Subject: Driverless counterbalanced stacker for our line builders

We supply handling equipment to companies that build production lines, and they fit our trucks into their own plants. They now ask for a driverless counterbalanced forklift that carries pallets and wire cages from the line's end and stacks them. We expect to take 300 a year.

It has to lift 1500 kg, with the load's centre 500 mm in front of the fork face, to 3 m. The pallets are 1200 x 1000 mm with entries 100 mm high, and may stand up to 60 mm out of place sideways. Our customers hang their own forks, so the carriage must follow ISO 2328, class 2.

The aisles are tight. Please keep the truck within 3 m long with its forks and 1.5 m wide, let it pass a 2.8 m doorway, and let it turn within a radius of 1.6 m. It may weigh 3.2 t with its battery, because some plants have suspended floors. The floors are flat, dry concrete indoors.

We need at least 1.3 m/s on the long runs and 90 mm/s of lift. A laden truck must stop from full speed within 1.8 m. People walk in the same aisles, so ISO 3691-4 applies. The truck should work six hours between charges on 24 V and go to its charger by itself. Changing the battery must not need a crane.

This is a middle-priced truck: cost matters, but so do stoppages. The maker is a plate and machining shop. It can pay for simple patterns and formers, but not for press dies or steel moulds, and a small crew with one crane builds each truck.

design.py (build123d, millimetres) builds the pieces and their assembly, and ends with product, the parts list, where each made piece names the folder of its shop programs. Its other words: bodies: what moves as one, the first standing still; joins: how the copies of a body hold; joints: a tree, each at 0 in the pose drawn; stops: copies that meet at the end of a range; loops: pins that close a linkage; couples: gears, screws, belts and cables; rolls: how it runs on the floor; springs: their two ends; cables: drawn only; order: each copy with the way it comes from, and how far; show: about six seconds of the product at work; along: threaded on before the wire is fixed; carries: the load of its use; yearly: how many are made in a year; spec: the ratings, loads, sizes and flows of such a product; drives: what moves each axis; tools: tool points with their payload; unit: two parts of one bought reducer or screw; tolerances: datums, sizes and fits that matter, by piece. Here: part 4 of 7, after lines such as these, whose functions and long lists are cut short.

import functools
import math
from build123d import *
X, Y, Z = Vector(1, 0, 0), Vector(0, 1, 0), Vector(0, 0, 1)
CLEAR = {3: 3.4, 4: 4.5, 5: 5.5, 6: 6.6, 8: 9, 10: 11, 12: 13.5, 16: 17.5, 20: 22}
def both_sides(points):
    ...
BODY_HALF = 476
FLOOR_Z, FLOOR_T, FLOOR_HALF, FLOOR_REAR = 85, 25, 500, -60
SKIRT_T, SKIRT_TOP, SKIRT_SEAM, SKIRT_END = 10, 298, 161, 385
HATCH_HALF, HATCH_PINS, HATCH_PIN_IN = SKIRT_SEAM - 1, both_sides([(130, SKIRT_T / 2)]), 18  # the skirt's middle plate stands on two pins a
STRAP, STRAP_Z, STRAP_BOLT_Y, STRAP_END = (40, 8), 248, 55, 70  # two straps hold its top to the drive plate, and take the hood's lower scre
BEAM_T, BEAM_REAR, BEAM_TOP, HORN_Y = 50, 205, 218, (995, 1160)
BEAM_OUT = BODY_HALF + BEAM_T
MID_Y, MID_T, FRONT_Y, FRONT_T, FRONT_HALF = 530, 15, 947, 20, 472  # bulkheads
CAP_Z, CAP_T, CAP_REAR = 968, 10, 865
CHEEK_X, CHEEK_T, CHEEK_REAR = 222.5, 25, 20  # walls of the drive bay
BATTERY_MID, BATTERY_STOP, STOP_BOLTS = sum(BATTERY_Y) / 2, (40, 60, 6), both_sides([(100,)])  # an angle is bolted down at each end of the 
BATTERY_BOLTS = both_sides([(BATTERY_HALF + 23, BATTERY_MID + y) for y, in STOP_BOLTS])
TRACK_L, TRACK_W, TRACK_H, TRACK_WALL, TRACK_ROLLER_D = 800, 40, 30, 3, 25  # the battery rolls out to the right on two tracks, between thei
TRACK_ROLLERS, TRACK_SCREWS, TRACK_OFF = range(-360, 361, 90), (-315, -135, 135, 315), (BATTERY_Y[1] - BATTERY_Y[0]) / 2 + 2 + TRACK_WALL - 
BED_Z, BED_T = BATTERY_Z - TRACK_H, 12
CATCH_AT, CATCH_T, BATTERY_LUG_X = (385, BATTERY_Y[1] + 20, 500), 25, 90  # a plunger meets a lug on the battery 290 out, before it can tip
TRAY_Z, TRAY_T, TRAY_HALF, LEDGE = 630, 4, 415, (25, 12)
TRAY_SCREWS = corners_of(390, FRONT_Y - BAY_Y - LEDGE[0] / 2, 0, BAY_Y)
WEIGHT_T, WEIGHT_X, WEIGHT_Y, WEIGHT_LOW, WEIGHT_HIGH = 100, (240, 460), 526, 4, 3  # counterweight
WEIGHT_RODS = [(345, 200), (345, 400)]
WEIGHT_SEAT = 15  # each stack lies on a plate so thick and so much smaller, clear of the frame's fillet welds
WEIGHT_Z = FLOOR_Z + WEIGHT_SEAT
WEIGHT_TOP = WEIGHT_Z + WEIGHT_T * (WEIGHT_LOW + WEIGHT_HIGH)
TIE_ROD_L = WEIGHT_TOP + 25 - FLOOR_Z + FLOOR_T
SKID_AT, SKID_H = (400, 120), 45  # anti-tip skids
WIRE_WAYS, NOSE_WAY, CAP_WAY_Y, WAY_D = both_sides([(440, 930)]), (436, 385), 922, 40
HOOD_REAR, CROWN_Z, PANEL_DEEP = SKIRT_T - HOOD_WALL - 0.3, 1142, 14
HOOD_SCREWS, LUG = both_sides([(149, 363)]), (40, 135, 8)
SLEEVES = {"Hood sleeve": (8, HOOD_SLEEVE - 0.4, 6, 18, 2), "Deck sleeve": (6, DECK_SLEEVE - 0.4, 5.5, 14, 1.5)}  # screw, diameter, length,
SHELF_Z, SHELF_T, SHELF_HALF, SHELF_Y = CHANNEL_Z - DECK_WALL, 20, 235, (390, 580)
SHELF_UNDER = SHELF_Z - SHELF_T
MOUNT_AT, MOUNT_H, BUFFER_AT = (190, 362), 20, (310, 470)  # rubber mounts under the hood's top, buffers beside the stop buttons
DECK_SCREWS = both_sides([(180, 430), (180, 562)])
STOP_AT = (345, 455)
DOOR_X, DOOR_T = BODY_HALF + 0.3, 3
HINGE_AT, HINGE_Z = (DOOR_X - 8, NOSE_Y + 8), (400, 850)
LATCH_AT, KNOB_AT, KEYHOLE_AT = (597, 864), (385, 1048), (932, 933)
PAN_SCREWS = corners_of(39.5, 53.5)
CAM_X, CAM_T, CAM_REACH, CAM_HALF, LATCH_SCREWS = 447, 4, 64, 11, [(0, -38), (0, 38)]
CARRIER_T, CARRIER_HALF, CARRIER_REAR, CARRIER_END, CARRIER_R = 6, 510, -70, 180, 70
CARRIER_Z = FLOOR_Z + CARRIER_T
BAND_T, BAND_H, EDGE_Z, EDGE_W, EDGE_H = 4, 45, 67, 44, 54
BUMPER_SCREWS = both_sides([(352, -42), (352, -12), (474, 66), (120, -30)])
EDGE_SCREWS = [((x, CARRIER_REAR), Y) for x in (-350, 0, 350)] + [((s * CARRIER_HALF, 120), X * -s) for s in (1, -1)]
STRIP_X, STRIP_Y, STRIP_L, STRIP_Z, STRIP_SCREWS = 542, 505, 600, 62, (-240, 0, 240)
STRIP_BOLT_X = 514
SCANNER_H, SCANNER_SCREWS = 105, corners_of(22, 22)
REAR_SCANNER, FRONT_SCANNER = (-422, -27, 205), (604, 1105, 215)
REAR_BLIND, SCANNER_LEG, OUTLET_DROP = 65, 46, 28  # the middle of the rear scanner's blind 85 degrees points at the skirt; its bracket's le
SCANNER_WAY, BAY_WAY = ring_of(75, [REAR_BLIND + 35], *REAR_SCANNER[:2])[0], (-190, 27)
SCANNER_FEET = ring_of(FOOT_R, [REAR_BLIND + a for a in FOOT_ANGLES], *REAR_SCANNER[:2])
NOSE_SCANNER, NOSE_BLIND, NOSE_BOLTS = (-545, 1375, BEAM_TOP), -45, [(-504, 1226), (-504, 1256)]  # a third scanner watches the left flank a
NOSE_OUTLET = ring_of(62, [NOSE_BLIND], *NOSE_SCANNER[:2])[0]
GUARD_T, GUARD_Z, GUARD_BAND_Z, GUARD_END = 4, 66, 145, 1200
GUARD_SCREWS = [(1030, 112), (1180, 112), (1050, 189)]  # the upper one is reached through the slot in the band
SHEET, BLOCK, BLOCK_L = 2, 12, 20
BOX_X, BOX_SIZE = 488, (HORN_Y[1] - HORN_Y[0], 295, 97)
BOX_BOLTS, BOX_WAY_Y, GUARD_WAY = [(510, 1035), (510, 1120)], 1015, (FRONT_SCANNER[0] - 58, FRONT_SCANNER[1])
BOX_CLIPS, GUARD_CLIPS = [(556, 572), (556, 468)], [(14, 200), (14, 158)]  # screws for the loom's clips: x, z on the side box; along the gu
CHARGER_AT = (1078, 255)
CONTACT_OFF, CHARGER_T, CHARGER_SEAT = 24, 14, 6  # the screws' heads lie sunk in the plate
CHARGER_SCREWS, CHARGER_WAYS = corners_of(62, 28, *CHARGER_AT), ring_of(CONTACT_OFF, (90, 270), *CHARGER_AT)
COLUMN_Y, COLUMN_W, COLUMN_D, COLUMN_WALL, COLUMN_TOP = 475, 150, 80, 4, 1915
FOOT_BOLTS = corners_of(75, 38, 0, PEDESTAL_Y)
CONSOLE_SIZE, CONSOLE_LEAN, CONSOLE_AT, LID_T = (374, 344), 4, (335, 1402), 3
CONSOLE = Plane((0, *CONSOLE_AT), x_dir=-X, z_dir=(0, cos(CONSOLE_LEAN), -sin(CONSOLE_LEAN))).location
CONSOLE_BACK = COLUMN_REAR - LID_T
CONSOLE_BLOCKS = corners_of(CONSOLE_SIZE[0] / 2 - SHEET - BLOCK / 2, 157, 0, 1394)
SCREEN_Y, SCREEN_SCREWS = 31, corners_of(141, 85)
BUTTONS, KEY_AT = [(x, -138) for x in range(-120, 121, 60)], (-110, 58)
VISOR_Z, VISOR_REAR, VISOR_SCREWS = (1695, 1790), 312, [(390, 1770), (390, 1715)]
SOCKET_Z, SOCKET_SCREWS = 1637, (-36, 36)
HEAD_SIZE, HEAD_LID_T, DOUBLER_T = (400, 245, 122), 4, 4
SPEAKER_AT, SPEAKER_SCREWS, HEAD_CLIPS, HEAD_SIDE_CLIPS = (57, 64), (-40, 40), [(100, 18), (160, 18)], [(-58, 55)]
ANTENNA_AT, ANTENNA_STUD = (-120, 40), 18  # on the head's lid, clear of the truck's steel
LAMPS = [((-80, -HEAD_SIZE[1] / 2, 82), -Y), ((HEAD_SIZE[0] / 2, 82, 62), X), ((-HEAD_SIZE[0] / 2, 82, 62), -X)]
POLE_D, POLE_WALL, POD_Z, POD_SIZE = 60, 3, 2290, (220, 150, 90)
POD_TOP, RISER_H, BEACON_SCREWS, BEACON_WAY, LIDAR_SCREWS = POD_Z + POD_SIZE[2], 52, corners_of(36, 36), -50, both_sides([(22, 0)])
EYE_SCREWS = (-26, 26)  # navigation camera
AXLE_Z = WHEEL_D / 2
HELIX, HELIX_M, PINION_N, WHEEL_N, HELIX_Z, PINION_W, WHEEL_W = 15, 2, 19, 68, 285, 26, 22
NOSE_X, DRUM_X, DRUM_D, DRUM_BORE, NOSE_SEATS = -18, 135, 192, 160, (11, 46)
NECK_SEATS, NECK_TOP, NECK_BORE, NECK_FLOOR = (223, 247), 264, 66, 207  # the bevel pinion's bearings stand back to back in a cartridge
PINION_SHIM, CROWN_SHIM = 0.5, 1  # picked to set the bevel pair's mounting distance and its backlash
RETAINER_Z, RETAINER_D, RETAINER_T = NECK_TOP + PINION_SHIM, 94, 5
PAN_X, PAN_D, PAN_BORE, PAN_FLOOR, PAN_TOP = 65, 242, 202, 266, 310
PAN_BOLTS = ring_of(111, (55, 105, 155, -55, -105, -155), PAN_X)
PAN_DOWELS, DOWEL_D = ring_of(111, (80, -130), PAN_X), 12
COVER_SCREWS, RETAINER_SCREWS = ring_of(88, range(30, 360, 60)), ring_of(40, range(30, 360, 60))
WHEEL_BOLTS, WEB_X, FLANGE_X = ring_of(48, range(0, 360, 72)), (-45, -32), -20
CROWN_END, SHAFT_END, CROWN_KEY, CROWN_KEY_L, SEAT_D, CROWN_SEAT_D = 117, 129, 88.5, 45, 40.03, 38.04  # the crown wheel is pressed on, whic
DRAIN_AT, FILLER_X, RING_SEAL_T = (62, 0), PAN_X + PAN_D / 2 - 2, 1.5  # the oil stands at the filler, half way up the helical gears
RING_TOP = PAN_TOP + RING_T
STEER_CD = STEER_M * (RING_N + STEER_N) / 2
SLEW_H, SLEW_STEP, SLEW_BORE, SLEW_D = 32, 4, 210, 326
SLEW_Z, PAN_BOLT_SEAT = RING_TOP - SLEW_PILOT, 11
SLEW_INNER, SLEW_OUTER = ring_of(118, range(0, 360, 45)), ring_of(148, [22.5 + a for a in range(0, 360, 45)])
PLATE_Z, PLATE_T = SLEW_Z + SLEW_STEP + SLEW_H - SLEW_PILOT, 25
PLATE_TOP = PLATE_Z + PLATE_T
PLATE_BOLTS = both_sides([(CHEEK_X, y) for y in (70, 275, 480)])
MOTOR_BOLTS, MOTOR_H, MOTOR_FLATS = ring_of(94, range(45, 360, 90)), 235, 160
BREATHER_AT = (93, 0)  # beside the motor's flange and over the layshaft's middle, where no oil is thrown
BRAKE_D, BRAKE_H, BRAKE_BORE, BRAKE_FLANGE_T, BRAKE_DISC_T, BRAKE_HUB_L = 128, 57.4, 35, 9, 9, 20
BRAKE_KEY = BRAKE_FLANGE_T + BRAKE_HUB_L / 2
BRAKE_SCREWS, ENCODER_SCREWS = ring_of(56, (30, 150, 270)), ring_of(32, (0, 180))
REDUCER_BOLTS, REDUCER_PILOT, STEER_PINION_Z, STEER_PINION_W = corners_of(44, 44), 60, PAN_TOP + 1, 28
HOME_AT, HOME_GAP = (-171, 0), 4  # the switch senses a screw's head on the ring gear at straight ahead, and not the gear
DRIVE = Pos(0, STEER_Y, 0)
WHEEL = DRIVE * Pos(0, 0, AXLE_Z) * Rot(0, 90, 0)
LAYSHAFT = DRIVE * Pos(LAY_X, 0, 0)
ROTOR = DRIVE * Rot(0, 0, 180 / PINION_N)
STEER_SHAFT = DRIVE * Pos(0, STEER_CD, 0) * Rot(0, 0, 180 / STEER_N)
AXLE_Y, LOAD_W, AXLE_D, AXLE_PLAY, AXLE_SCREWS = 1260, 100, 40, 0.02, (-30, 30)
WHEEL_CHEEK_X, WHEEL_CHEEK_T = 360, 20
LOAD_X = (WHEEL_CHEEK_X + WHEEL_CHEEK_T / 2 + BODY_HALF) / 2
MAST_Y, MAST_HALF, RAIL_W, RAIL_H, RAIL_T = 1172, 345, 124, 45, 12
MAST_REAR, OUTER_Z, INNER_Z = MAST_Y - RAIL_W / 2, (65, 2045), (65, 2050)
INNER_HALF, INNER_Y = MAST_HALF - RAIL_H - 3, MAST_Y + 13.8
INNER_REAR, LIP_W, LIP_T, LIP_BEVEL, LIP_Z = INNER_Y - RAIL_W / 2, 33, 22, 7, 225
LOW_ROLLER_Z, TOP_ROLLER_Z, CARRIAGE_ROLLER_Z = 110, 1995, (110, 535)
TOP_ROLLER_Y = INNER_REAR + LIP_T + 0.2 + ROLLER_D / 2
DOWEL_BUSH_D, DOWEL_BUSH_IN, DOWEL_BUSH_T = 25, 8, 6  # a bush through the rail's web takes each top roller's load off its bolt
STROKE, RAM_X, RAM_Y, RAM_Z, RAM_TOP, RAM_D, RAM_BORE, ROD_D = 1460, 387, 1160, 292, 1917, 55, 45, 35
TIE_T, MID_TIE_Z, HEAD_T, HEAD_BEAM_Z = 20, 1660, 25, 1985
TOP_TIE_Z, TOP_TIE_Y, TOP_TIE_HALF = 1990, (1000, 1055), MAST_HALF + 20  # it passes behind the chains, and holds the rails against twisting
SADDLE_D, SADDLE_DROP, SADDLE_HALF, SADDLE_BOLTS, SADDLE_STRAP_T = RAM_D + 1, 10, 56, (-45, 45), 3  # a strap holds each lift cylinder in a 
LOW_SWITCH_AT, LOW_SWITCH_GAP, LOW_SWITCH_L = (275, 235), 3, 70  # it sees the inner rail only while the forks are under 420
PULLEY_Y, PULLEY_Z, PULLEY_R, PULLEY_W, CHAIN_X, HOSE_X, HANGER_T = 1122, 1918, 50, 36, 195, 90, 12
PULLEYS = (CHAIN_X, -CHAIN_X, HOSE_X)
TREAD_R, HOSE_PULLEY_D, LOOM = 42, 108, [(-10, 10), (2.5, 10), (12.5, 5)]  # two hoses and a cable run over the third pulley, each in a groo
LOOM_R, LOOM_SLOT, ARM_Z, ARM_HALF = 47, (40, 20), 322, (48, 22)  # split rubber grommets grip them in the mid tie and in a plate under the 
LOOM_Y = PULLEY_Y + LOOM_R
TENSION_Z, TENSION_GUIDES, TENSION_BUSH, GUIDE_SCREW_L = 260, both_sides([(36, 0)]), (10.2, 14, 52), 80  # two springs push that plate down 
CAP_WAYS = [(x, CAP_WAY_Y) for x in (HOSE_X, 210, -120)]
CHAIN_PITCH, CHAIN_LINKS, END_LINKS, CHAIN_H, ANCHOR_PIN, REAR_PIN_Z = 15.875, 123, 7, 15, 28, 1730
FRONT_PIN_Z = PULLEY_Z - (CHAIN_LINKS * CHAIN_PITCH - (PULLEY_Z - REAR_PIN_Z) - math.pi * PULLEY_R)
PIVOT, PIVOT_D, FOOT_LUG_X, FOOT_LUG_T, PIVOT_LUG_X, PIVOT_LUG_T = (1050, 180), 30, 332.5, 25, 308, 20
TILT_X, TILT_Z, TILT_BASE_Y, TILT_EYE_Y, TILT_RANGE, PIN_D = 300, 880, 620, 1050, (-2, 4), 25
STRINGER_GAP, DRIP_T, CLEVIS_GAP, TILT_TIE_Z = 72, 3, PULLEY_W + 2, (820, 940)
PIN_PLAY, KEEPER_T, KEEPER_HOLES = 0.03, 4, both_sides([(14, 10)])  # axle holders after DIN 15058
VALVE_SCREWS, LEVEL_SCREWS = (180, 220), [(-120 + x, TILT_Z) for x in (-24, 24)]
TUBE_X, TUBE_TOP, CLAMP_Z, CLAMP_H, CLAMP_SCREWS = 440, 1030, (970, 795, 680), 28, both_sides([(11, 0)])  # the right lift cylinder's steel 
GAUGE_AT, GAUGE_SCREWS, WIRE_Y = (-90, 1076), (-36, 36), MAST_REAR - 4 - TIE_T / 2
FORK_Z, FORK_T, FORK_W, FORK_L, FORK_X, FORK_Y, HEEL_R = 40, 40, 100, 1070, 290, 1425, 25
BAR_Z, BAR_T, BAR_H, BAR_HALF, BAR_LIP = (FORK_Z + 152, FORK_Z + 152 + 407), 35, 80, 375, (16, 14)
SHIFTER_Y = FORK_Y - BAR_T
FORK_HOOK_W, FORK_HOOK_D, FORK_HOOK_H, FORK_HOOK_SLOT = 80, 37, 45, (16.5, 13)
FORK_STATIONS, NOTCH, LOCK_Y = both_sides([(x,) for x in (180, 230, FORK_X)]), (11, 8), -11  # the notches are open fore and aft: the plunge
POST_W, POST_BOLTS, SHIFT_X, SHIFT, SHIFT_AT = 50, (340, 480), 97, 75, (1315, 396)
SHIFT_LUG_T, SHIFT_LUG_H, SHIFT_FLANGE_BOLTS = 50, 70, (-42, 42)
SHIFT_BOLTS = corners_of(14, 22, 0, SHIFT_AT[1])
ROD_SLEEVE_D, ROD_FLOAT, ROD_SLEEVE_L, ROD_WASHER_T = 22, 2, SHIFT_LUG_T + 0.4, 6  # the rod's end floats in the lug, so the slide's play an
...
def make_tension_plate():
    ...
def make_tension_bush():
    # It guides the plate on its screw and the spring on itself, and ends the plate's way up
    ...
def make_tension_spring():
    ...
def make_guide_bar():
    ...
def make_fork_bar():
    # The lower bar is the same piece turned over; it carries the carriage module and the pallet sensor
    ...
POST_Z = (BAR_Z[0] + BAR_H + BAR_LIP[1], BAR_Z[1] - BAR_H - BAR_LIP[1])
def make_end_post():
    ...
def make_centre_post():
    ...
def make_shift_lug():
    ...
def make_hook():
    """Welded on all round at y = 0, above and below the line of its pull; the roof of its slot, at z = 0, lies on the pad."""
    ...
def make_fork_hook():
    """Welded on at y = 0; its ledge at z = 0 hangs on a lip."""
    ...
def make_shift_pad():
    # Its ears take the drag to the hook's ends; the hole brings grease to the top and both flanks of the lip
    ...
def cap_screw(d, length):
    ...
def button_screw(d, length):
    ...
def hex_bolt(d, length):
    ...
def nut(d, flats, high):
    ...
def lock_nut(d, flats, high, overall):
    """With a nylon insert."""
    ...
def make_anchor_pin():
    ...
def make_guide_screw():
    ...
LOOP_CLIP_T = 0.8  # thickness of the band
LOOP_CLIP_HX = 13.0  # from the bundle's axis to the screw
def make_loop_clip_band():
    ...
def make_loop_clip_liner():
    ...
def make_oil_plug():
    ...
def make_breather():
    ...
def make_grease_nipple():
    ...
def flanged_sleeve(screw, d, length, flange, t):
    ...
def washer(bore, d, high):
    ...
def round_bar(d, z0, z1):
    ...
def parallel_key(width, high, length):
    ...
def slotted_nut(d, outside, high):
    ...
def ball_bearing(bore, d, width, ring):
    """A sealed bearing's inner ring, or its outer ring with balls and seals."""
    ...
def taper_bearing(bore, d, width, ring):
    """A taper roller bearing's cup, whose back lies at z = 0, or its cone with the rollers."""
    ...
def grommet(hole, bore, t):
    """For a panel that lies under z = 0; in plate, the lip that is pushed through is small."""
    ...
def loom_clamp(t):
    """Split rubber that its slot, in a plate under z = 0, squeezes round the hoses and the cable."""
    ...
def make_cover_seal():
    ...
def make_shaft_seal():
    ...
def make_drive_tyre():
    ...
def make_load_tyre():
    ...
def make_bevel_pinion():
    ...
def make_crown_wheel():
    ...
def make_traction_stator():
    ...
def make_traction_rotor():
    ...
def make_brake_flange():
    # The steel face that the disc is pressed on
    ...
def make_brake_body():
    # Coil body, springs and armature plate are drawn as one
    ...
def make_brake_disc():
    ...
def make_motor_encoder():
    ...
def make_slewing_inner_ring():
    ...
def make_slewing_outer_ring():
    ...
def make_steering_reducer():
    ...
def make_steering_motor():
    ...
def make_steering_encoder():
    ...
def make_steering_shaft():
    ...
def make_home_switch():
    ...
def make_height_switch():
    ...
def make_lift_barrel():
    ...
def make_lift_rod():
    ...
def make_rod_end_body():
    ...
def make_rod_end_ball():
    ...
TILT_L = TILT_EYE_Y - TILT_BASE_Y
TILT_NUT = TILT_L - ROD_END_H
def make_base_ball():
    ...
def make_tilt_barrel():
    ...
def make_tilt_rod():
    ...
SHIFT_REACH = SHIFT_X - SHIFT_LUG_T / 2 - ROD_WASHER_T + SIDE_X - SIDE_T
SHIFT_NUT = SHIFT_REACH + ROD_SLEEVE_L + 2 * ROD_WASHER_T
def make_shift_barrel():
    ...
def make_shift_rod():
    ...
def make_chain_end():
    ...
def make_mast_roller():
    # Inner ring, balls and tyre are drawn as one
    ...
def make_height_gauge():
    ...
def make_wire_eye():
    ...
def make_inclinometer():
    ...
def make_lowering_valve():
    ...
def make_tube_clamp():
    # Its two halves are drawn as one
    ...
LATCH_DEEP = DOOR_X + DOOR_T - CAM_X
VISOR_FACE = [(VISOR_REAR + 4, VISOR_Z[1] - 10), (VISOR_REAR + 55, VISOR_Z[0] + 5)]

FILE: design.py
def make_obstacle_camera_glass():
    with BuildPart() as p:
        extrude(bent(VISOR_FACE[::-1], 1.5, Plane.YZ), COLUMN_W / 2 - 1, both=True)
    return p.part


def make_service_socket():
    with BuildPart() as p:
        extrude(centred(48, 92, r=6), 4)
        extrude(centred(30, 50, r=6), 12)
        holes(CLEAR[4], [(0, z) for z in SOCKET_SCREWS], 4)
    return p.part


def make_speaker():
    with BuildPart() as p:
        revolve(lathe([(0, -36), (44, -36), (66, -12), (66, 0), (90, 0), (90, 7, 1), (70, 7), (66, 3), (50, 3), (46, 6), (42, 3), (24, 3), (18, 7), (0, 7)]), Axis.Z)
        holes(4, [(x, 0) for x in SPEAKER_SCREWS], 5.5)
    return p.part


LAMP_AIM = Plane(Pos(0, 0, 54) * Rot(38, 0, 0))


def make_lamp_body():
    with BuildPart() as p:
        revolve(lathe([(8, 0), (48, 0), (48, 5), (26, 5), (26, 36), (0, 36), (0, 14), (8, 14)]), Axis.Z)
        add(LAMP_AIM * Solid.revolve(lathe([(0, -30), (46, -30), (78, -12), (90, 8), (90, 24), (76, 24), (76, 20), (0, 20)]), 360, Axis.Z))
    return p.part


def make_lamp_lens():
    with BuildPart() as p:
        revolve(lathe([(0, 20), (75.8, 20), (75.8, 25), (62, 33), (36, 39), (0, 41)]), Axis.Z)
    return p.part


def make_beacon():
    with BuildPart() as p:
        revolve(lathe([(68, 0), (136, 0), (136, 46, 5), (68, 46)]), Axis.Z)
        holes(4, BEACON_SCREWS, 10)
    return p.part


def make_lidar():
    with BuildPart() as p:
        revolve(lathe([(0, 0), (103, 0, 1), (103, 20), (99, 20), (99, 56), (103, 56), (103, 72, 4), (0, 72)]), Axis.Z)
        holes(5, LIDAR_SCREWS, 9)
    return p.part


def make_antenna():
    with BuildPart() as p:
        revolve(lathe([(0, -ANTENNA_STUD), (22, -ANTENNA_STUD, 1), (22, 0), (80, 0), (76, 25, 6), (0, 25)]), Axis.Z)
    return p.part


def make_navigation_camera():
    with BuildPart() as p:
        extrude(centred(64, 40, r=4), 38)
        pegs(25, [(0, 0)], -12)
        holes(4, [(x, 0) for x in EYE_SCREWS], 9)
    return p.part


# Places

SIDES = (1, -1)
BOX = facing((BOX_X, sum(HORN_Y) / 2, SKIRT_TOP + BOX_SIZE[1] / 2), X)
HEAD = Pos(0, COLUMN_Y, COLUMN_TOP)
POD = Pos(0, COLUMN_Y, POD_TOP) * Rot(180, 0, 0)
SCREEN = CONSOLE * Pos(0, SCREEN_Y, 0) * Rot(0, 180, 0)
EYE = POD * facing((0, SHEET - POD_SIZE[1] / 2, POD_SIZE[2] / 2), Y)
SPEAKER = HEAD * facing((SPEAKER_AT[0], -HEAD_SIZE[1] / 2, SPEAKER_AT[1]), -Y)
SOCKET = facing((COLUMN_W / 2, COLUMN_Y, SOCKET_Z), X)
PUMP = Pos(*PUMP_AT, TRAY_Z)
FLIP = Rot(180, 0, 0)
LAMP_PLACES = [HEAD * facing(point, way) for point, way in LAMPS]
CONTROL_PLACES = [CONSOLE * Pos(x, y, 0) * FLIP for x, y in BUTTONS] + [CONSOLE * facing((-CONSOLE_SIZE[0] / 2, *KEY_AT), -X)]
STOP_PLACES = [Pos(x, y, CROWN_Z) for x, y in both_sides([STOP_AT])]
SCANNER_PLACES = [Pos(*REAR_SCANNER) * Rot(0, 0, REAR_BLIND), Pos(*FRONT_SCANNER), Pos(*NOSE_SCANNER) * Rot(0, 0, NOSE_BLIND)]
STRIP_PLACES = [Pos(s * STRIP_X, STRIP_Y, FLOOR_Z) * Rot(0, 0, 90 - 90 * s) for s in SIDES]
LATCH_PLACES = [facing((s * (DOOR_X + DOOR_T), *LATCH_AT), X * s) for s in SIDES]
HINGE_PLACES = [(s, Pos(s * HINGE_AT[0], HINGE_AT[1], z)) for s in SIDES for z in HINGE_Z]
LOAD_PLACES = [facing((s * LOAD_X, AXLE_Y, AXLE_Z), X * s) for s in SIDES]
LOAD_BEARINGS = [at * end * Pos(0, 0, LOAD_W / 2 - 25) for at in LOAD_PLACES for end in (Pos(), FLIP)]
PULLEY_PLACES = [facing((x, PULLEY_Y, PULLEY_Z), X * -math.copysign(1, x)) for x in PULLEYS]
PULLEY_BEARINGS = [at * end * Pos(0, 0, 1) for at in PULLEY_PLACES for end in (Pos(), FLIP)]
PIVOT_PINS = [facing((s * (PIVOT_LUG_X - PIVOT_LUG_T / 2 + PIVOT_SPAN / 2), *PIVOT), X * -s) for s in SIDES]
BASE_PINS, EYE_PINS = ([facing((s * TILT_X, y, TILT_Z), X * s) for s in SIDES] for y in (TILT_BASE_Y, TILT_EYE_Y))
KEEPERS = [at * Pos(0, d / 2 - KEEPER_T, span / 2) for pins, d, span in ((PULLEY_PLACES + EYE_PINS, PIN_D, CLEVIS_SPAN), (BASE_PINS, PIN_D, BASE_SPAN), (PIVOT_PINS, PIVOT_D, PIVOT_SPAN)) for at in pins]
TILT_PLACES = [facing((s * TILT_X, TILT_BASE_Y, TILT_Z), Y) for s in SIDES]
ROD_END_PLACES = [at * Pos(0, 0, TILT_L) * Rot(0, 0, 90) for at in TILT_PLACES]
SADDLE_PLACES = [Pos(s * RAM_X, RAM_Y, MID_TIE_Z) * Rot(0, 0, 90 - 90 * s) for s in SIDES]
LOW_SWITCH = facing((LOW_SWITCH_AT[0], INNER_REAR - LOW_SWITCH_GAP, LOW_SWITCH_AT[1]), Y)
TENSIONER = Pos(HOSE_X, LOOM_Y, TENSION_Z)
LOOP_CLIP_PLACES = [Plane((x, y, z), x_dir=Z * -s, z_dir=Y * s).location for (x, z), y, s in zip(LOOP_CLIPS, (GUIDE_Y, SHIFTER_Y), SIDES)]
ANTENNA = HEAD * Pos(*ANTENNA_AT, HEAD_SIZE[2] + HEAD_LID_T)
RAM_PLACES = [Pos(s * RAM_X, RAM_Y, RAM_Z) for s in SIDES]

STUB_PLACES = [facing((s * INNER_HALF, MAST_Y, LOW_ROLLER_Z), X * s) for s in SIDES] + [facing((s * SIDE_X, INNER_Y, z), X * s) for s in SIDES for z in CARRIAGE_ROLLER_Z]
STUD_PLACES = [facing((s * (MAST_HALF - RAIL_T), TOP_ROLLER_Y, TOP_ROLLER_Z), X * -s) for s in SIDES]
BUSH_PLACES = [at * Pos(0, 0, -RAIL_T) * FLIP for at in STUD_PLACES]
ANCHORS = [(Vector(s * CHAIN_X, PULLEY_Y + way * PULLEY_R, pin - ANCHOR_PIN), seat) for way, pin, seat in ((-1, REAR_PIN_Z, MID_TIE_Z), (1, FRONT_PIN_Z, ANCHOR_Z)) for s in SIDES]
UPSIDE_DOWN = Rot(0, 180, 0)
SHIFT_HOOKS = [Pos(s * HOOK_X, SHIFTER_Y, z) * turn for z, turn in ((GUIDE_Z[1] + PAD_T, Pos()), (GUIDE_Z[0] - PAD_T - SHIFT_PLAY, UPSIDE_DOWN)) for s in SIDES]
FORK_HOOKS = [Pos(s * FORK_X, FORK_Y, z) * turn for s in SIDES for z, turn in ((BAR_Z[1], Pos()), (BAR_Z[0] - FORK_PLAY, UPSIDE_DOWN))]
SHIFT_RAM = facing((SIDE_T - SIDE_X, *SHIFT_AT), X)
SHIFT_GAUGE = facing((SHIFT_GAUGE_AT[0], GUIDE_Y - BAR_T, SHIFT_GAUGE_AT[1]), -Y)
CARRIAGE_MODULE = Pos(CARRIAGE_UNIT_X, SHIFTER_Y + BAR_T / 2, POST_Z[0]) * Rot(0, 0, 90)
PALLET_SENSOR = facing((PALLET_AT[0], FORK_Y, PALLET_AT[1]), Y)
DEPTH_PLACES = [Pos(0, SHIFTER_Y + BAR_T / 2, z) * turn for z, turn in zip(POST_Z, (Pos(), UPSIDE_DOWN))]
LID_PLACES = [(BOX, BOX_SIZE, SHEET), (HEAD, HEAD_SIZE, HEAD_LID_T), (POD, POD_SIZE, HEAD_LID_T)]
BLOCK_PLACES = [at * Pos(x, y, size[2]) for at, size, _ in LID_PLACES for x, y in block_places(size)] + spots(across(CONSOLE_BACK), CONSOLE_BLOCKS, -1)
TAPER_40 = [WHEEL * Pos(0, 0, NOSE_SEATS[0]) * FLIP, WHEEL * Pos(0, 0, NOSE_SEATS[1])]
TAPER_30 = [LAYSHAFT * Pos(0, 0, NECK_SEATS[0]) * FLIP, LAYSHAFT * Pos(0, 0, NECK_SEATS[1])]
BRAKE_Z = RING_TOP + MOTOR_H
STEER_UNIT = DRIVE * Pos(0, STEER_CD, PLATE_TOP)
TRACK_PLACES = [Pos(0, BATTERY_MID + s * TRACK_OFF, BED_Z) * Rot(0, 0, 90 - 90 * s) for s in SIDES]
PLUNGER_PLACES = [at * Pos(0, LOCK_Y, FORK_HOOK_H - FORK_HOOK_SLOT[1]) for at in FORK_HOOKS[::2]] + [Pos(CATCH_AT) * Pos(0, 0, CATCH_T)]
CHARGER = facing((-BEAM_OUT, *CHARGER_AT), -X)
OIL_PORTS = [WHEEL * Pos(*DRAIN_AT, DRUM_X + 8), DRIVE * facing((FILLER_X, 0, HELIX_Z), X)]
ANCHOR_PINS = [facing(at + Vector(math.copysign(15, at.X), 0, ANCHOR_PIN), X * -math.copysign(1, at.X)) for at, _ in ANCHORS]
CLIP_PLACES = [(at, wall) for plane, points, wall in ((across(HORN_Y[0]), BOX_CLIPS, SHEET), (BAND_FACE, GUARD_CLIPS, GUARD_T), (Plane(HEAD * across(-HEAD_SIZE[1] / 2).location), HEAD_CLIPS, SHEET),
                                                        (Plane(HEAD * side(HEAD_SIZE[0] / 2).location), HEAD_SIDE_CLIPS, SHEET))
               for at in spots(plane, points)]
TUBE_CLAMPS = spots(across(MAST_REAR), [(TUBE_X, z) for z in CLAMP_Z])
SLEEVE_PLACES = {"Hood sleeve": spots(across(SKIRT_T), HOOD_SCREWS) + spots(level(SHELF_UNDER + MOUNT_H), both_sides([MOUNT_AT])), "Deck sleeve": spots(level(SHELF_Z), DECK_SCREWS)}


def on(place, points, z=0, turn=Pos()):
    return [place * Pos(u, v, z) * turn for u, v in points]


def over_sleeves(name):
    _, _, length, _, t = SLEEVES[name]
    return [at * Pos(0, 0, length + t) for at in SLEEVE_PLACES[name]]


# Screws: standard, diameter, length, places. All that go into tapped steel, and the tie rods, take medium thread locker.
SCREWS = {
    "Skid bolt": ("ISO4762", 16, 45, spots(level(FLOOR_Z - FLOOR_T - 22), both_sides([SKID_AT]), -1)),
    "Axle screw": ("ISO4762", 8, 25, [q for at in LOAD_PLACES for q in on(at, [(x, 0) for x in AXLE_SCREWS], BEAM_OUT - LOAD_X + 8)]),
    "Wheel bolt": ("ISO4017", 12, 25, on(WHEEL, WHEEL_BOLTS, WEB_X[0], FLIP)),
    "Cover screw": ("ISO4762", 6, 20, on(WHEEL, COVER_SCREWS, DRUM_X + 8)),
    "Retainer screw": ("ISO7380", 5, 16, on(LAYSHAFT, RETAINER_SCREWS, RETAINER_Z + RETAINER_T)),
    "Pan bolt": ("ISO4762", 10, 30, on(DRIVE, PAN_BOLTS, PAN_TOP + PAN_BOLT_SEAT)),
    "Home flag screw": ("ISO7380", 5, 8, on(DRIVE, [HOME_AT], SLEW_Z)),
    "Motor bolt": ("ISO4762", 8, 30, on(DRIVE, MOTOR_BOLTS, RING_TOP + 12)),
    "Brake screw": ("ISO4762", 6, 70, on(DRIVE, BRAKE_SCREWS, BRAKE_Z + BRAKE_H)),
    "Encoder screw": ("ISO4762", 3, 8, on(DRIVE, ENCODER_SCREWS, BRAKE_Z + BRAKE_H + 3)),
    "Inner ring bolt": ("ISO4762", 10, 40, on(DRIVE, SLEW_INNER, SLEW_Z + SLEW_H - 11)),
    "Outer ring bolt": ("ISO4762", 10, 50, on(DRIVE, SLEW_OUTER, PLATE_TOP)),
    "Reducer bolt": ("ISO4762", 8, 30, on(STEER_UNIT, REDUCER_BOLTS, 10)),
    "Pinion screw": ("ISO4762", 8, 20, on(STEER_SHAFT, [(0, 0)], STEER_PINION_Z - 4, FLIP)),
    "Drive plate bolt": ("ISO4762", 12, 45, spots(level(PLATE_TOP), PLATE_BOLTS)),
    "Skirt bolt": ("ISO4017", 8, 25, spots(level(PLATE_TOP + STRAP[1]), [(x, STRAP_BOLT_Y) for x, _ in HOOD_SCREWS])),
    "Strap bolt": ("ISO4017", 6, 16, [at * facing((SADDLE_STRAP_T - SADDLE_DROP, y, HEAD_T / 2), X) for at in SADDLE_PLACES for y in SADDLE_BOLTS]),
    "Loop clip screw": ("ISO7380", 5, 10, [at * Pos(LOOP_CLIP_HX, 0, 2 * LOOP_CLIP_T + 0.2) for at in LOOP_CLIP_PLACES]),
    "Holder bolt": ("ISO4017", 6, 16, [q for at in KEEPERS for q in on(at, KEEPER_HOLES, KEEPER_T)]),
    "Stud bolt": ("ISO4017", 16, 45, [at * Pos(0, 0, DOWEL_BUSH_T) for at in BUSH_PLACES]),
    "Barrel bolt": ("ISO4017", 12, 40, [at * Pos(0, 0, -HEAD_T) * FLIP for at in RAM_PLACES]),
    "Rod bolt": ("ISO4017", 16, 140, spots(level(INNER_Z[1] + HEAD_T), both_sides([(RAM_X, RAM_Y)]))),
    "Gauge screw": ("ISO4762", 5, 16, on(Pos(*GAUGE_AT, MID_TIE_Z + HEAD_T), [(x, 0) for x in GAUGE_SCREWS], 4)),
    "Inclinometer screw": ("ISO4762", 4, 12, spots(across(MAST_REAR - TIE_T - 4), LEVEL_SCREWS)),
    "Valve screw": ("ISO4762", 6, 50, spots(level(TILT_TIE_Z[1] + 40), [(x, MAST_REAR - TIE_T / 2) for x in VALVE_SCREWS])),
    "Shift barrel bolt": ("ISO4762", 10, 30, on(SHIFT_RAM, [(0, z) for z in SHIFT_FLANGE_BOLTS], 12)),
    "Shift lug bolt": ("ISO4762", 12, 55, spots(across(FORK_Y), [(SHIFT_X + x, z) for x, z in SHIFT_BOLTS], -1)),
    "Shift gauge screw": ("ISO4762", 5, 16, on(SHIFT_GAUGE, SHIFT_GAUGE_SCREWS, 4)),
    "Carriage module screw": ("ISO4762", 5, 16, on(CARRIAGE_MODULE, unit_screws(*CARRIAGE_UNIT[:2]), 3)),
    "Pallet sensor screw": ("ISO4762", 4, 12, on(PALLET_SENSOR, [(x, 0) for x in PALLET_SCREWS], 3)),
    "Backrest bolt": ("ISO4017", 12, 30, [facing((s * (BAR_HALF + REST_T), SHIFTER_Y + BAR_T / 2, z), X * s) for s in SIDES for z in POST_BOLTS]),
    "Depth camera screw": ("ISO4762", 5, 16, [q for at in DEPTH_PLACES for q in on(at, [(x, 0) for x in DEPTH_SCREWS], 4)]),
    "Pump bolt": ("ISO4017", 10, 20, on(PUMP, PUMP_BOLTS, -TRAY_T, FLIP)),
    "Tray unit screw": ("ISO7380", 4, 8, [q for w, length, _, x in TRAY_UNITS.values() for q in on(Pos(x, ROW_Y, TRAY_Z), unit_screws(w, length), 3)]),
    "Board screw": ("ISO4762", 3, 6, on(Pos(*BOARD_AT, TRAY_Z), BOARD_HOLES, STANDOFF + BOARD_T)),
    "Tray screw": ("ISO4762", 6, 16, spots(level(TRAY_Z), TRAY_SCREWS)),
    "Fan screw": ("ISO4762", 4, 35, spots(across(FRONT_Y - 25), [(x, FAN_Z + z) for x, z in FAN_SCREWS])),
    "Battery bolt": ("ISO4017", 10, 20, spots(level(BED_Z + BATTERY_STOP[2]), BATTERY_BOLTS)),
    "Track screw": ("ISO7380", 6, 12, [q for at in TRACK_PLACES for q in on(at, [(x, 0) for x in TRACK_SCREWS], TRACK_WALL)]),
    "Controller screw": ("ISO4762", 5, 10, spots(across(MID_Y - SINK_T - 3), [(x + u, SINK_MID + v) for w, length, _, x in SINK_UNITS.values() for u, v in unit_screws(w, length)])),
    "Spreader bolt": ("ISO4762", 8, 20, spots(across(MID_Y - SINK_T), SINK_BOLTS)),
    "Edge screw": ("ISO7380", 5, 12, [facing((*point, EDGE_Z), way) for point, way in EDGE_SCREWS]
                   + [at * facing((-4, y, STRIP_Z - FLOOR_Z), -X) for at in STRIP_PLACES for y in (-STRIP_L / 3, STRIP_L / 3)]),
    "Bumper screw": ("ISO7380", 8, 25, spots(level(CARRIER_Z), BUMPER_SCREWS)),
    "Scanner foot screw": ("ISO7380", 6, 20, spots(level(CARRIER_Z + GUARD_T), SCANNER_FEET)),
    "Nose bracket bolt": ("ISO4017", 8, 20, spots(level(BEAM_TOP + CARRIER_T), NOSE_BOLTS)),
    "Nose scanner screw": ("ISO7380", 5, 16, on(SCANNER_PLACES[2], SCANNER_SCREWS, CARRIER_T)),
    "Strip screw": ("ISO7380", 6, 16, spots(level(FLOOR_Z - 4), both_sides([(STRIP_BOLT_X, STRIP_Y + y) for y in STRIP_SCREWS]), -1)),
    "Scanner screw": ("ISO7380", 5, 12, [q for at in SCANNER_PLACES[:2] for q in on(at, SCANNER_SCREWS, GUARD_T)]),
    "Guard screw": ("ISO4762", 8, 20, spots(side(BEAM_OUT + GUARD_T), GUARD_SCREWS)),
    "Box bolt": ("ISO4017", 8, 16, spots(level(SKIRT_TOP + SHEET), BOX_BOLTS)),
    "Module screw": ("ISO7380", 4, 8, on(BOX, unit_screws(*IO_UNIT[:2]), SHEET + 3)),
    "Charger screw": ("ISO4762", 6, 20, spots(side(-BEAM_OUT - CHARGER_SEAT), CHARGER_SCREWS, -1)),
    "Lid screw": ("ISO7380", 5, 12, [at * Pos(0, 0, t) for at, t in zip(BLOCK_PLACES, [SHEET] * 4 + [HEAD_LID_T] * 8 + [LID_T] * 4)]),
    "Screen screw": ("ISO7380", 4, 6, on(SCREEN, SCREEN_SCREWS, -SHEET, FLIP)),
    "Camera screw": ("ISO7380", 4, 8, [q for s in SIDES for q in spots(side(s * (COLUMN_W / 2 + SHEET)), VISOR_SCREWS, s)]),
    "Socket screw": ("ISO7380", 4, 10, on(SOCKET, [(0, z) for z in SOCKET_SCREWS], 4)),
    "Speaker screw": ("ISO7380", 4, 6, on(SPEAKER, [(x, 0) for x in SPEAKER_SCREWS], -SHEET, FLIP)),
    "Lamp bolt": ("ISO4017", 8, 12, [at * Pos(0, 0, -SHEET) * FLIP for at in LAMP_PLACES]),
    "Beacon screw": ("ISO7380", 4, 10, on(POD, BEACON_SCREWS, SHEET)),
    "Lidar bolt": ("ISO4762", 5, 60, on(POD, LIDAR_SCREWS, SHEET)),
    "Eye screw": ("ISO7380", 4, 8, on(EYE, [(x, 0) for x in EYE_SCREWS], -SHEET, FLIP)),
    "Column bolt": ("ISO4762", 10, 35, spots(level(SHELF_UNDER), FOOT_BOLTS, -1)),
    "Bracket screw": ("ISO7380", 4, 6, [q for at in LATCH_PLACES for q in on(at, LATCH_SCREWS, -20 - SHEET, FLIP)]),
    "Latch pan screw": ("ISO7380", 3, 6, [q for at in LATCH_PLACES for q in on(at, PAN_SCREWS, 2)]),
    "Clip screw": ("ISO7380", 5, 12, [at for at, _ in CLIP_PLACES]),
    "Tube clamp screw": ("ISO4762", 6, 35, [q for at in TUBE_CLAMPS for q in on(at, CLAMP_SCREWS, CLAMP_H)]),
    "Cam bolt": ("ISO4017", 6, 10, [at * Pos(0, 0, -LATCH_DEEP) * FLIP for at in LATCH_PLACES]),
    "Deck screw": ("ISO7380", 6, 16, over_sleeves("Deck sleeve")),
    "Hood screw": ("ISO7380", 8, 16, over_sleeves("Hood sleeve")),
}


# Grommets: hole, bore, panel, places
GROMMETS = {
    "Box grommet": (20, 15, SHEET, [facing((BOX_X + SHEET, BOX_WAY_Y, NOSE_WAY[1]), X), Pos(*GUARD_WAY, SKIRT_TOP + SHEET), Pos(0, COLUMN_Y, POD_TOP)]),
    "Scanner grommet": (16, 8, GUARD_T, [SCANNER_PLACES[0] * facing((SCANNER_LEG + GUARD_T, 0, -OUTLET_DROP), X), Pos(*GUARD_WAY, FRONT_SCANNER[2] + GUARD_T)]),
    "Bumper grommet": (20, 10, CARRIER_T, [Pos(*SCANNER_WAY, CARRIER_Z), Pos(*NOSE_OUTLET, BEAM_TOP + CARRIER_T)]),
    "Floor grommet": (25, 19, FLOOR_T, spots(level(FLOOR_Z), [*WIRE_WAYS, BAY_WAY])),
    "Cap grommet": (WAY_D, 32, CAP_T, spots(level(CAP_Z + CAP_T), CAP_WAYS)),
    "Nose grommet": (WAY_D, 32, FRONT_T, spots(across(FRONT_Y), both_sides([NOSE_WAY]))),
}


def grommets(name):
    *sizes, places = GROMMETS[name]
    return each(places, grommet(*sizes))


def sleeves(name):
    return each(SLEEVE_PLACES[name], flanged_sleeve(*SLEEVES[name]))


def screws(name):
    standard, d, length, places = SCREWS[name]
    return [at * {"ISO4762": cap_screw, "ISO7380": button_screw, "ISO4017": hex_bolt}[standard](d, length) for at in places]


def each(places, piece):
    return [at * piece for at in places]


def pair(x, y=0, z=0):
    return [Pos(s * x, y, z) for s in SIDES]


def turned_pair(x, y=0, z=0):
    return [Pos(s * x, y, z) * Rot(0, 0, 90 - 90 * s) for s in SIDES]


def flanking(xs, gap):
    return [Pos(x + s * (gap + HANGER_T) / 2, 0, 0) for x in xs for s in SIDES]


def both_ways(places):
    return [at * end for at in places for end in (Pos(), FLIP)]


def slabs(first, count):
    return [Pos(0, 0, WEIGHT_Z + WEIGHT_T * (first + k + 0.5)) * turn for k in range(count) for turn in (Pos(), UPSIDE_DOWN)]


if __name__ == "__main__":
    assembly = Compound(children=[
        Pos(0, 0, FLOOR_Z) * make_floor(),  # Floor-1
        *each([Pos(0, 0, (FLOOR_Z + SKIRT_TOP) / 2) * turn for turn in (Pos(), UPSIDE_DOWN)], make_skirt()),  # Skirt
        make_skirt_plate(),  # Skirt plate-1
        *each(pair(HOOD_SCREWS[0][0]), make_skirt_strap()),  # Skirt strap
        *each(spots(level(FLOOR_Z + HATCH_PIN_IN - 30), HATCH_PINS), round_bar(6, 0, 30)),  # Skirt pin
        Pos(BODY_HALF, 0, 0) * make_right_beam(),  # Right beam-1
        Pos(-BODY_HALF, 0, 0) * make_left_beam(),  # Left beam-1
        *each(pair(CHEEK_X), make_drive_cheek()),  # Drive cheek
        Pos(0, MID_Y, 0) * make_mid_bulkhead(),  # Mid bulkhead-1
        Pos(0, FRONT_Y, 0) * make_front_bulkhead(),  # Front bulkhead-1
        Pos(0, 0, CAP_Z) * make_front_cap(),  # Front cap-1
        Pos(0, 0, BED_Z) * make_battery_deck(),  # Battery deck-1
        Pos(CATCH_AT) * make_catch_block(),  # Catch block-1
        *each(pair(TILT_X, 0, TILT_Z - 40), make_drip_plate()),  # Drip plate
        *each([Pos(0, y, TRAY_Z - TRAY_T) for _, y in TRAY_SCREWS[:2]], make_ledge()),  # Ledge
        *each(flanking((TILT_X, -TILT_X), STRINGER_GAP), make_stringer()),  # Stringer
        Pos(0, 0, SHELF_Z) * make_column_shelf(),  # Column shelf-1
        *each(pair(WHEEL_CHEEK_X), make_wheel_cheek()),  # Wheel cheek
        *each(pair(PIVOT_LUG_X), make_pivot_lug()),  # Pivot lug
        *each([at * Rot(0, 0, 180) for at in pair(*MOUNT_AT, SHELF_UNDER - LUG[2]) + pair(*BUFFER_AT, SHELF_UNDER)], make_hood_lug()),  # Hood lug
        *each([Pos(0, 0, FLOOR_Z + WEIGHT_SEAT / 2) * turn for turn in (Pos(), UPSIDE_DOWN)], make_weight_seat()),  # Weight seat
        *each(slabs(0, WEIGHT_LOW), make_low_counterweight()),  # Low counterweight
        *each(slabs(WEIGHT_LOW, WEIGHT_HIGH), make_high_counterweight()),  # High counterweight
        *each(spots(level(WEIGHT_TOP + 25), both_sides(WEIGHT_RODS)), round_bar(20, -TIE_ROD_L, 0)),  # Tie rod
        *each(spots(level(WEIGHT_TOP), both_sides(WEIGHT_RODS)), washer(21, 37, 3)),  # Tie rod washer
        *each(spots(level(WEIGHT_TOP + 3), both_sides(WEIGHT_RODS)), nut(20, 30, 18)),  # Tie rod nut
        *each(spots(level(FLOOR_Z - FLOOR_T), both_sides([SKID_AT]), -1), make_skid()),  # Skid
        *each(LOAD_PLACES, make_load_hub()),  # Load hub
        *each(LOAD_PLACES, make_load_tyre()),  # Load tyre
        *each(LOAD_BEARINGS, ball_bearing(AXLE_D, 90, 23, "outer")),  # Wheel bearing outer ring
        *each(LOAD_BEARINGS, ball_bearing(AXLE_D, 90, 23, "inner")),  # Wheel bearing inner ring
        *each([at * Pos(0, 0, 23) for at in LOAD_BEARINGS], make_axle_spacer()),  # Axle spacer
        *each(LOAD_PLACES, make_axle_tube()),  # Axle tube
        *each([at * Pos(0, 0, BEAM_OUT - LOAD_X) for at in LOAD_PLACES], make_load_axle()),  # Load axle
        DRIVE * make_gear_housing(),  # Gear housing-1
        WHEEL * make_housing_cover(),  # Housing cover-1
        WHEEL * Pos(0, 0, DRUM_X - 3.9) * make_cover_seal(),  # Cover seal-1
        *each(OIL_PORTS, washer(12.2, 16, RING_SEAL_T)),  # Sealing ring
        *each([at * Pos(0, 0, RING_SEAL_T) for at in OIL_PORTS], make_oil_plug()),  # Oil plug
        *each(TAPER_40, taper_bearing(40, 68, 19, "cup")),  # Wheel shaft bearing cup
        *each(TAPER_40, taper_bearing(40, 68, 19, "cone")),  # Wheel shaft bearing cone
        *each(TAPER_30, taper_bearing(30, 55, 17, "cup")),  # Layshaft bearing cup
        *each(TAPER_30, taper_bearing(30, 55, 17, "cone")),  # Layshaft bearing cone
        WHEEL * Pos(0, 0, NOSE_X + 1) * make_shaft_seal(),  # Shaft seal-1
        WHEEL * make_wheel_shaft(),  # Wheel shaft-1
        WHEEL * make_shaft_spacer(),  # Shaft spacer-1
        *each([WHEEL * Rot(0, 0, a) * Pos(14, 0, CROWN_KEY) for a in (0, 180)], parallel_key(10, 8, CROWN_KEY_L)),  # Crown key
        WHEEL * Pos(0, 0, NOSE_SEATS[1] + 19) * washer(38.1, 50, CROWN_SHIM),  # Crown shim-1
        WHEEL * make_crown_wheel(),  # Crown wheel-1
        WHEEL * Pos(0, 0, CROWN_END) * slotted_nut(35, 52, 8),  # Crown nut-1
        WHEEL * make_drive_hub(),  # Drive hub-1
        WHEEL * make_drive_tyre(),  # Drive tyre-1
        LAYSHAFT * make_bevel_pinion(),  # Bevel pinion-1
        LAYSHAFT * make_bearing_retainer(),  # Bearing retainer-1
        LAYSHAFT * Pos(0, 0, NECK_TOP) * make_pinion_shim(),  # Pinion shim-1
        LAYSHAFT * make_bearing_spacer(),  # Bearing spacer-1
        LAYSHAFT * Pos(8.5, 0, HELIX_Z - 6) * parallel_key(8, 7, 25),  # Layshaft key-1
        LAYSHAFT * make_helical_wheel(),  # Helical wheel-1
        LAYSHAFT * Pos(0, 0, HELIX_Z + WHEEL_W / 2) * slotted_nut(20, 32, 6),  # Layshaft nut-1
        ROTOR * make_helical_pinion(),  # Helical pinion-1
        *each([ROTOR * Pos(6, 0, HELIX_Z), ROTOR * Pos(6.5, 0, BRAKE_Z + BRAKE_KEY), STEER_SHAFT * Pos(7.5, 0, STEER_PINION_Z + STEER_PINION_W / 2)], parallel_key(6, 6, 20)),  # Motor key
        *each(on(DRIVE, PAN_DOWELS, PAN_TOP - 14), round_bar(DOWEL_D, 0, 30)),  # Pan dowel
        DRIVE * Pos(0, 0, PAN_TOP) * make_ring_gear(),  # Ring gear-1
        DRIVE * Pos(*BREATHER_AT, RING_TOP) * washer(14.2, 18, RING_SEAL_T),  # Breather ring-1
        DRIVE * Pos(*BREATHER_AT, RING_TOP + RING_SEAL_T) * Rot(0, 0, 30) * make_breather(),  # Breather-1
        DRIVE * Pos(0, 0, RING_TOP) * make_traction_stator(),  # Traction stator-1
        ROTOR * Pos(0, 0, RING_TOP) * make_traction_rotor(),  # Traction rotor-1
        DRIVE * Pos(0, 0, BRAKE_Z) * make_brake_flange(),  # Brake flange-1
        DRIVE * Pos(0, 0, BRAKE_Z) * make_brake_body(),  # Brake body-1
        ROTOR * Pos(0, 0, BRAKE_Z) * make_brake_disc(),  # Brake disc-1
        DRIVE * Pos(0, 0, BRAKE_Z + BRAKE_H) * make_motor_encoder(),  # Motor encoder-1
        DRIVE * Pos(0, 0, SLEW_Z) * make_slewing_inner_ring(),  # Slewing inner ring-1
        DRIVE * Pos(0, 0, SLEW_Z) * make_slewing_outer_ring(),  # Slewing outer ring-1
        DRIVE * Pos(0, 0, PLATE_Z) * make_drive_plate(),  # Drive plate-1
        STEER_UNIT * make_steering_reducer(),  # Steering reducer-1
        STEER_UNIT * make_steering_motor(),  # Steering motor-1
        STEER_UNIT * make_steering_encoder(),  # Steering encoder-1

        STEER_SHAFT * Pos(0, 0, PLATE_TOP) * make_steering_shaft(),  # Steering shaft-1
        STEER_SHAFT * Pos(0, 0, STEER_PINION_Z) * make_steering_pinion(),  # Steering pinion-1
        STEER_SHAFT * Pos(0, 0, STEER_PINION_Z) * make_pinion_washer(),  # Pinion washer-1
        DRIVE * Pos(*HOME_AT, 0) * make_home_switch(),  # Home switch-1
        DRIVE * Pos(*HOME_AT, PLATE_TOP) * nut(12, 17, 4),  # Switch nut-1
        Pos(MAST_HALF, MAST_Y, 0) * Rot(0, 0, 90) * make_outer_rail(),  # Outer rail-1
        Pos(-MAST_HALF, MAST_Y, 0) * Rot(0, 0, -90) * make_left_outer_rail(),  # Left outer rail-1
        Pos(0, MAST_REAR, 0) * make_foot_tie(),  # Foot tie-1
        LOW_SWITCH * make_height_switch(),  # Height switch-1
        facing((LOW_SWITCH_AT[0], MAST_REAR - TIE_T, LOW_SWITCH_AT[1]), -Y) * nut(18, 24, 4),  # Height switch nut-1
        *each(pair(FOOT_LUG_X), make_foot_lug()),  # Foot lug
        *each([facing((s * MAST_HALF, *PIVOT), X * s) for s in SIDES], make_pivot_bush()),  # Pivot bush
        Pos(0, MAST_REAR, 0) * make_tilt_tie(),  # Tilt tie-1
        *each(flanking((TILT_X, -TILT_X), CLEVIS_GAP), make_clevis_lug()),  # Clevis lug
        Pos(0, 0, MID_TIE_Z) * make_mid_tie(),  # Mid tie-1
        Pos(0, 0, TOP_TIE_Z) * make_top_tie(),  # Top tie-1
        *each(SADDLE_PLACES, make_barrel_strap()),  # Barrel strap
        *each(turned_pair(MAST_HALF, RAM_Y, RAM_Z), make_ram_seat()),  # Ram seat
        *each(TUBE_CLAMPS, make_tube_bracket()),  # Tube bracket
        *each(TUBE_CLAMPS, make_tube_clamp()),  # Tube clamp
        *each(RAM_PLACES, make_lift_barrel()),  # Lift barrel
        *each(RAM_PLACES, make_lift_rod()),  # Lift rod
        *each(pair(RAM_X, RAM_Y), make_rod_spacer()),  # Rod spacer
        Pos(INNER_HALF, INNER_Y, 0) * Rot(0, 0, 90) * make_right_inner_rail(),  # Right inner rail-1
        Pos(-INNER_HALF, INNER_Y, 0) * Rot(0, 0, -90) * make_left_inner_rail(),  # Left inner rail-1
        *each(turned_pair(INNER_HALF, INNER_REAR + LIP_T / 2), make_rail_lip()),  # Rail lip
        *each([Pos(0, INNER_REAR, z) for z in (LOW_ROLLER_Z + 15, 1075)], make_inner_tie()),  # Inner tie
        Pos(0, 0, INNER_Z[1]) * make_mast_head(),  # Mast head-1
        Pos(0, MAST_REAR - 4, 0) * make_head_beam(),  # Head beam-1
        *each([Pos(0, 0, (HEAD_BEAM_Z + INNER_Z[1]) / 2) * turn for turn in (Pos(), UPSIDE_DOWN)], make_head_cheek()),  # Head cheek
        *each(flanking(PULLEYS, CLEVIS_GAP), make_pulley_hanger()),  # Pulley hanger
        *each([Pos(x, PULLEY_Y, PULLEY_Z + r) for x, r in zip(PULLEYS, [PULLEY_R + CHAIN_H / 2 + 3.5] * 2 + [HOSE_PULLEY_D / 2 + 2])], make_chain_keeper()),  # Chain keeper
        *each(PULLEY_PLACES[:2], make_pulley()),  # Pulley
        PULLEY_PLACES[2] * make_hose_pulley(),  # Hose pulley-1
        *each(PULLEY_BEARINGS, ball_bearing(PIN_D, 62, 17, "outer")),  # Pulley bearing outer ring
        *each(PULLEY_BEARINGS, ball_bearing(PIN_D, 62, 17, "inner")),  # Pulley bearing inner ring
        *each([at * Pos(0, 0, 17) for at in PULLEY_BEARINGS], washer(PIN_D + 0.1, 35, 0.5)),  # Pulley shim
        *each([at * Pos(0, 0, -1) for at in PULLEY_PLACES], washer(PIN_D + 0.1, 35, 2)),  # Pulley washer
        *each(PULLEY_PLACES + EYE_PINS, make_clevis_pin()),  # Clevis pin
        *each(BASE_PINS, make_base_pin()),  # Base pin
        *each(PIVOT_PINS, make_pivot_pin()),  # Pivot pin
        *each([at * Pos(0, 0, PIVOT_END) * FLIP for at in PIVOT_PINS] + [at * Pos(0, GREASE_Y, HOOK_ROOF) for at in SHIFT_HOOKS], make_grease_nipple()),  # Grease nipple
        *each(KEEPERS, make_axle_holder()),  # Axle holder
        *each(TILT_PLACES, make_tilt_barrel()),  # Tilt barrel
        *each(TILT_PLACES, make_tilt_rod()),  # Tilt rod
        *each(BASE_PINS, make_base_ball()),  # Base ball
        *each(both_ways(BASE_PINS), make_base_spacer()),  # Base spacer
        *each(ROD_END_PLACES, make_rod_end_body()),  # Rod end
        *each([at * Pos(0, 0, TILT_NUT) * FLIP for at in TILT_PLACES], nut(24, 36, 12)),  # Rod end nut
        *each(ROD_END_PLACES, make_rod_end_ball()),  # Rod end ball
        *each(both_ways(EYE_PINS), make_eye_spacer()),  # Eye spacer
        *each(STUB_PLACES, make_roller_stub()),  # Roller stub
        *each(STUD_PLACES, make_roller_stud()),  # Roller stud
        *each(BUSH_PLACES, make_dowel_bush()),  # Dowel bush
        *each(STUB_PLACES + STUD_PLACES, make_mast_roller()),  # Mast roller
        *each(STUB_PLACES + STUD_PLACES, make_thrust_pad()),  # Thrust pad
        *each([Pos(at) for at, _ in ANCHORS], make_chain_anchor()),  # Chain anchor
        *each([Pos(at.X, at.Y, seat + HEAD_T) for at, seat in ANCHORS], nut(16, 24, 8)),  # Anchor lock nut
        *each([Pos(at.X, at.Y, seat) * FLIP for at, seat in ANCHORS], lock_nut(16, 24, 14.8, 19.6)),  # Anchor nut
        *each(ANCHOR_PINS, make_anchor_pin()),  # Anchor pin
        *each([at * FLIP for at in ANCHOR_PINS], lock_nut(5, 8, 4.7, 6.2)),  # Anchor pin nut
        *each([Pos(at + Z * ANCHOR_PIN) for at, _ in ANCHORS], make_chain_end()),  # Chain end
        Pos(*GAUGE_AT, MID_TIE_Z + HEAD_T) * make_height_gauge(),  # Height gauge-1
        *each([Pos(GAUGE_AT[0], WIRE_Y, HEAD_BEAM_Z) * FLIP, Pos(SHIFT_X, SHIFT_WIRE[0], SHIFT_AT[1] + SHIFT_LUG_H / 2)], make_wire_eye()),  # Wire eye
        facing((LEVEL_SCREWS[0][0] + 24, MAST_REAR - TIE_T, TILT_Z), -Y) * make_inclinometer(),  # Inclinometer-1
        Pos(sum(VALVE_SCREWS) / 2, MAST_REAR - TIE_T / 2, TILT_TIE_Z[1]) * make_lowering_valve(),  # Lowering valve-1
        *each(pair(SIDE_X - SIDE_T / 2), make_carriage_cheek()),  # Carriage cheek
        *each([Pos(s * (SIDE_X - SIDE_T), PULLEY_Y + PULLEY_R, ANCHOR_Z) * Rot(0, 0, 90 + 90 * s) for s in SIDES], make_anchor_block()),  # Anchor block
        *each([Pos(0, GUIDE_Y, GUIDE_Z[1]), Pos(0, GUIDE_Y, GUIDE_Z[0]) * UPSIDE_DOWN], make_guide_bar()),  # Guide bar
        Pos(HOSE_X, LOOM_Y, ARM_Z) * make_hose_arm(),  # Hose arm-1
        TENSIONER * make_tension_plate(),  # Tension plate-1
        *each(on(TENSIONER, TENSION_GUIDES), make_tension_bush()),  # Tension bush
        *each(on(TENSIONER, TENSION_GUIDES, HANGER_T), make_tension_spring()),  # Tension spring
        *each(on(TENSIONER, TENSION_GUIDES, ARM_Z - TENSION_Z, FLIP), make_guide_screw()),  # Guide screw
        TENSIONER * Pos(0, 0, HANGER_T) * loom_clamp(HANGER_T),  # Arm hose grommet-1
        *each(LOOP_CLIP_PLACES, make_loop_clip_band()),  # Loop clip
        *each(LOOP_CLIP_PLACES, make_loop_clip_liner()),  # Loop clip liner
        Pos(HOSE_X, PULLEY_Y - LOOM_R, MID_TIE_Z + HEAD_T) * loom_clamp(HEAD_T),  # Tie hose grommet-1
        *each([Pos(0, FORK_Y, BAR_Z[1]), Pos(0, FORK_Y, BAR_Z[0]) * UPSIDE_DOWN], make_fork_bar()),  # Fork bar
        *each(turned_pair(BAR_HALF - POST_W / 2, SHIFTER_Y + BAR_T / 2), make_end_post()),  # End post
        Pos(SHIFT_X, SHIFTER_Y + BAR_T / 2, 0) * make_centre_post(),  # Centre post-1
        Pos(SHIFT_X, 0, 0) * make_shift_lug(),  # Shift lug-1
        *each(SHIFT_HOOKS, make_hook()),  # Hook
        *each(FORK_HOOKS, make_fork_hook()),  # Fork hook
        *each(SHIFT_HOOKS, make_shift_pad()),  # Shift pad
        SHIFT_RAM * make_shift_barrel(),  # Shift barrel-1
        SHIFT_RAM * make_shift_rod(),  # Shift rod-1
        *each([SHIFT_RAM * Pos(0, 0, z) for z in (SHIFT_REACH, SHIFT_NUT - ROD_WASHER_T)], washer(17, 40, ROD_WASHER_T)),  # Rod washer
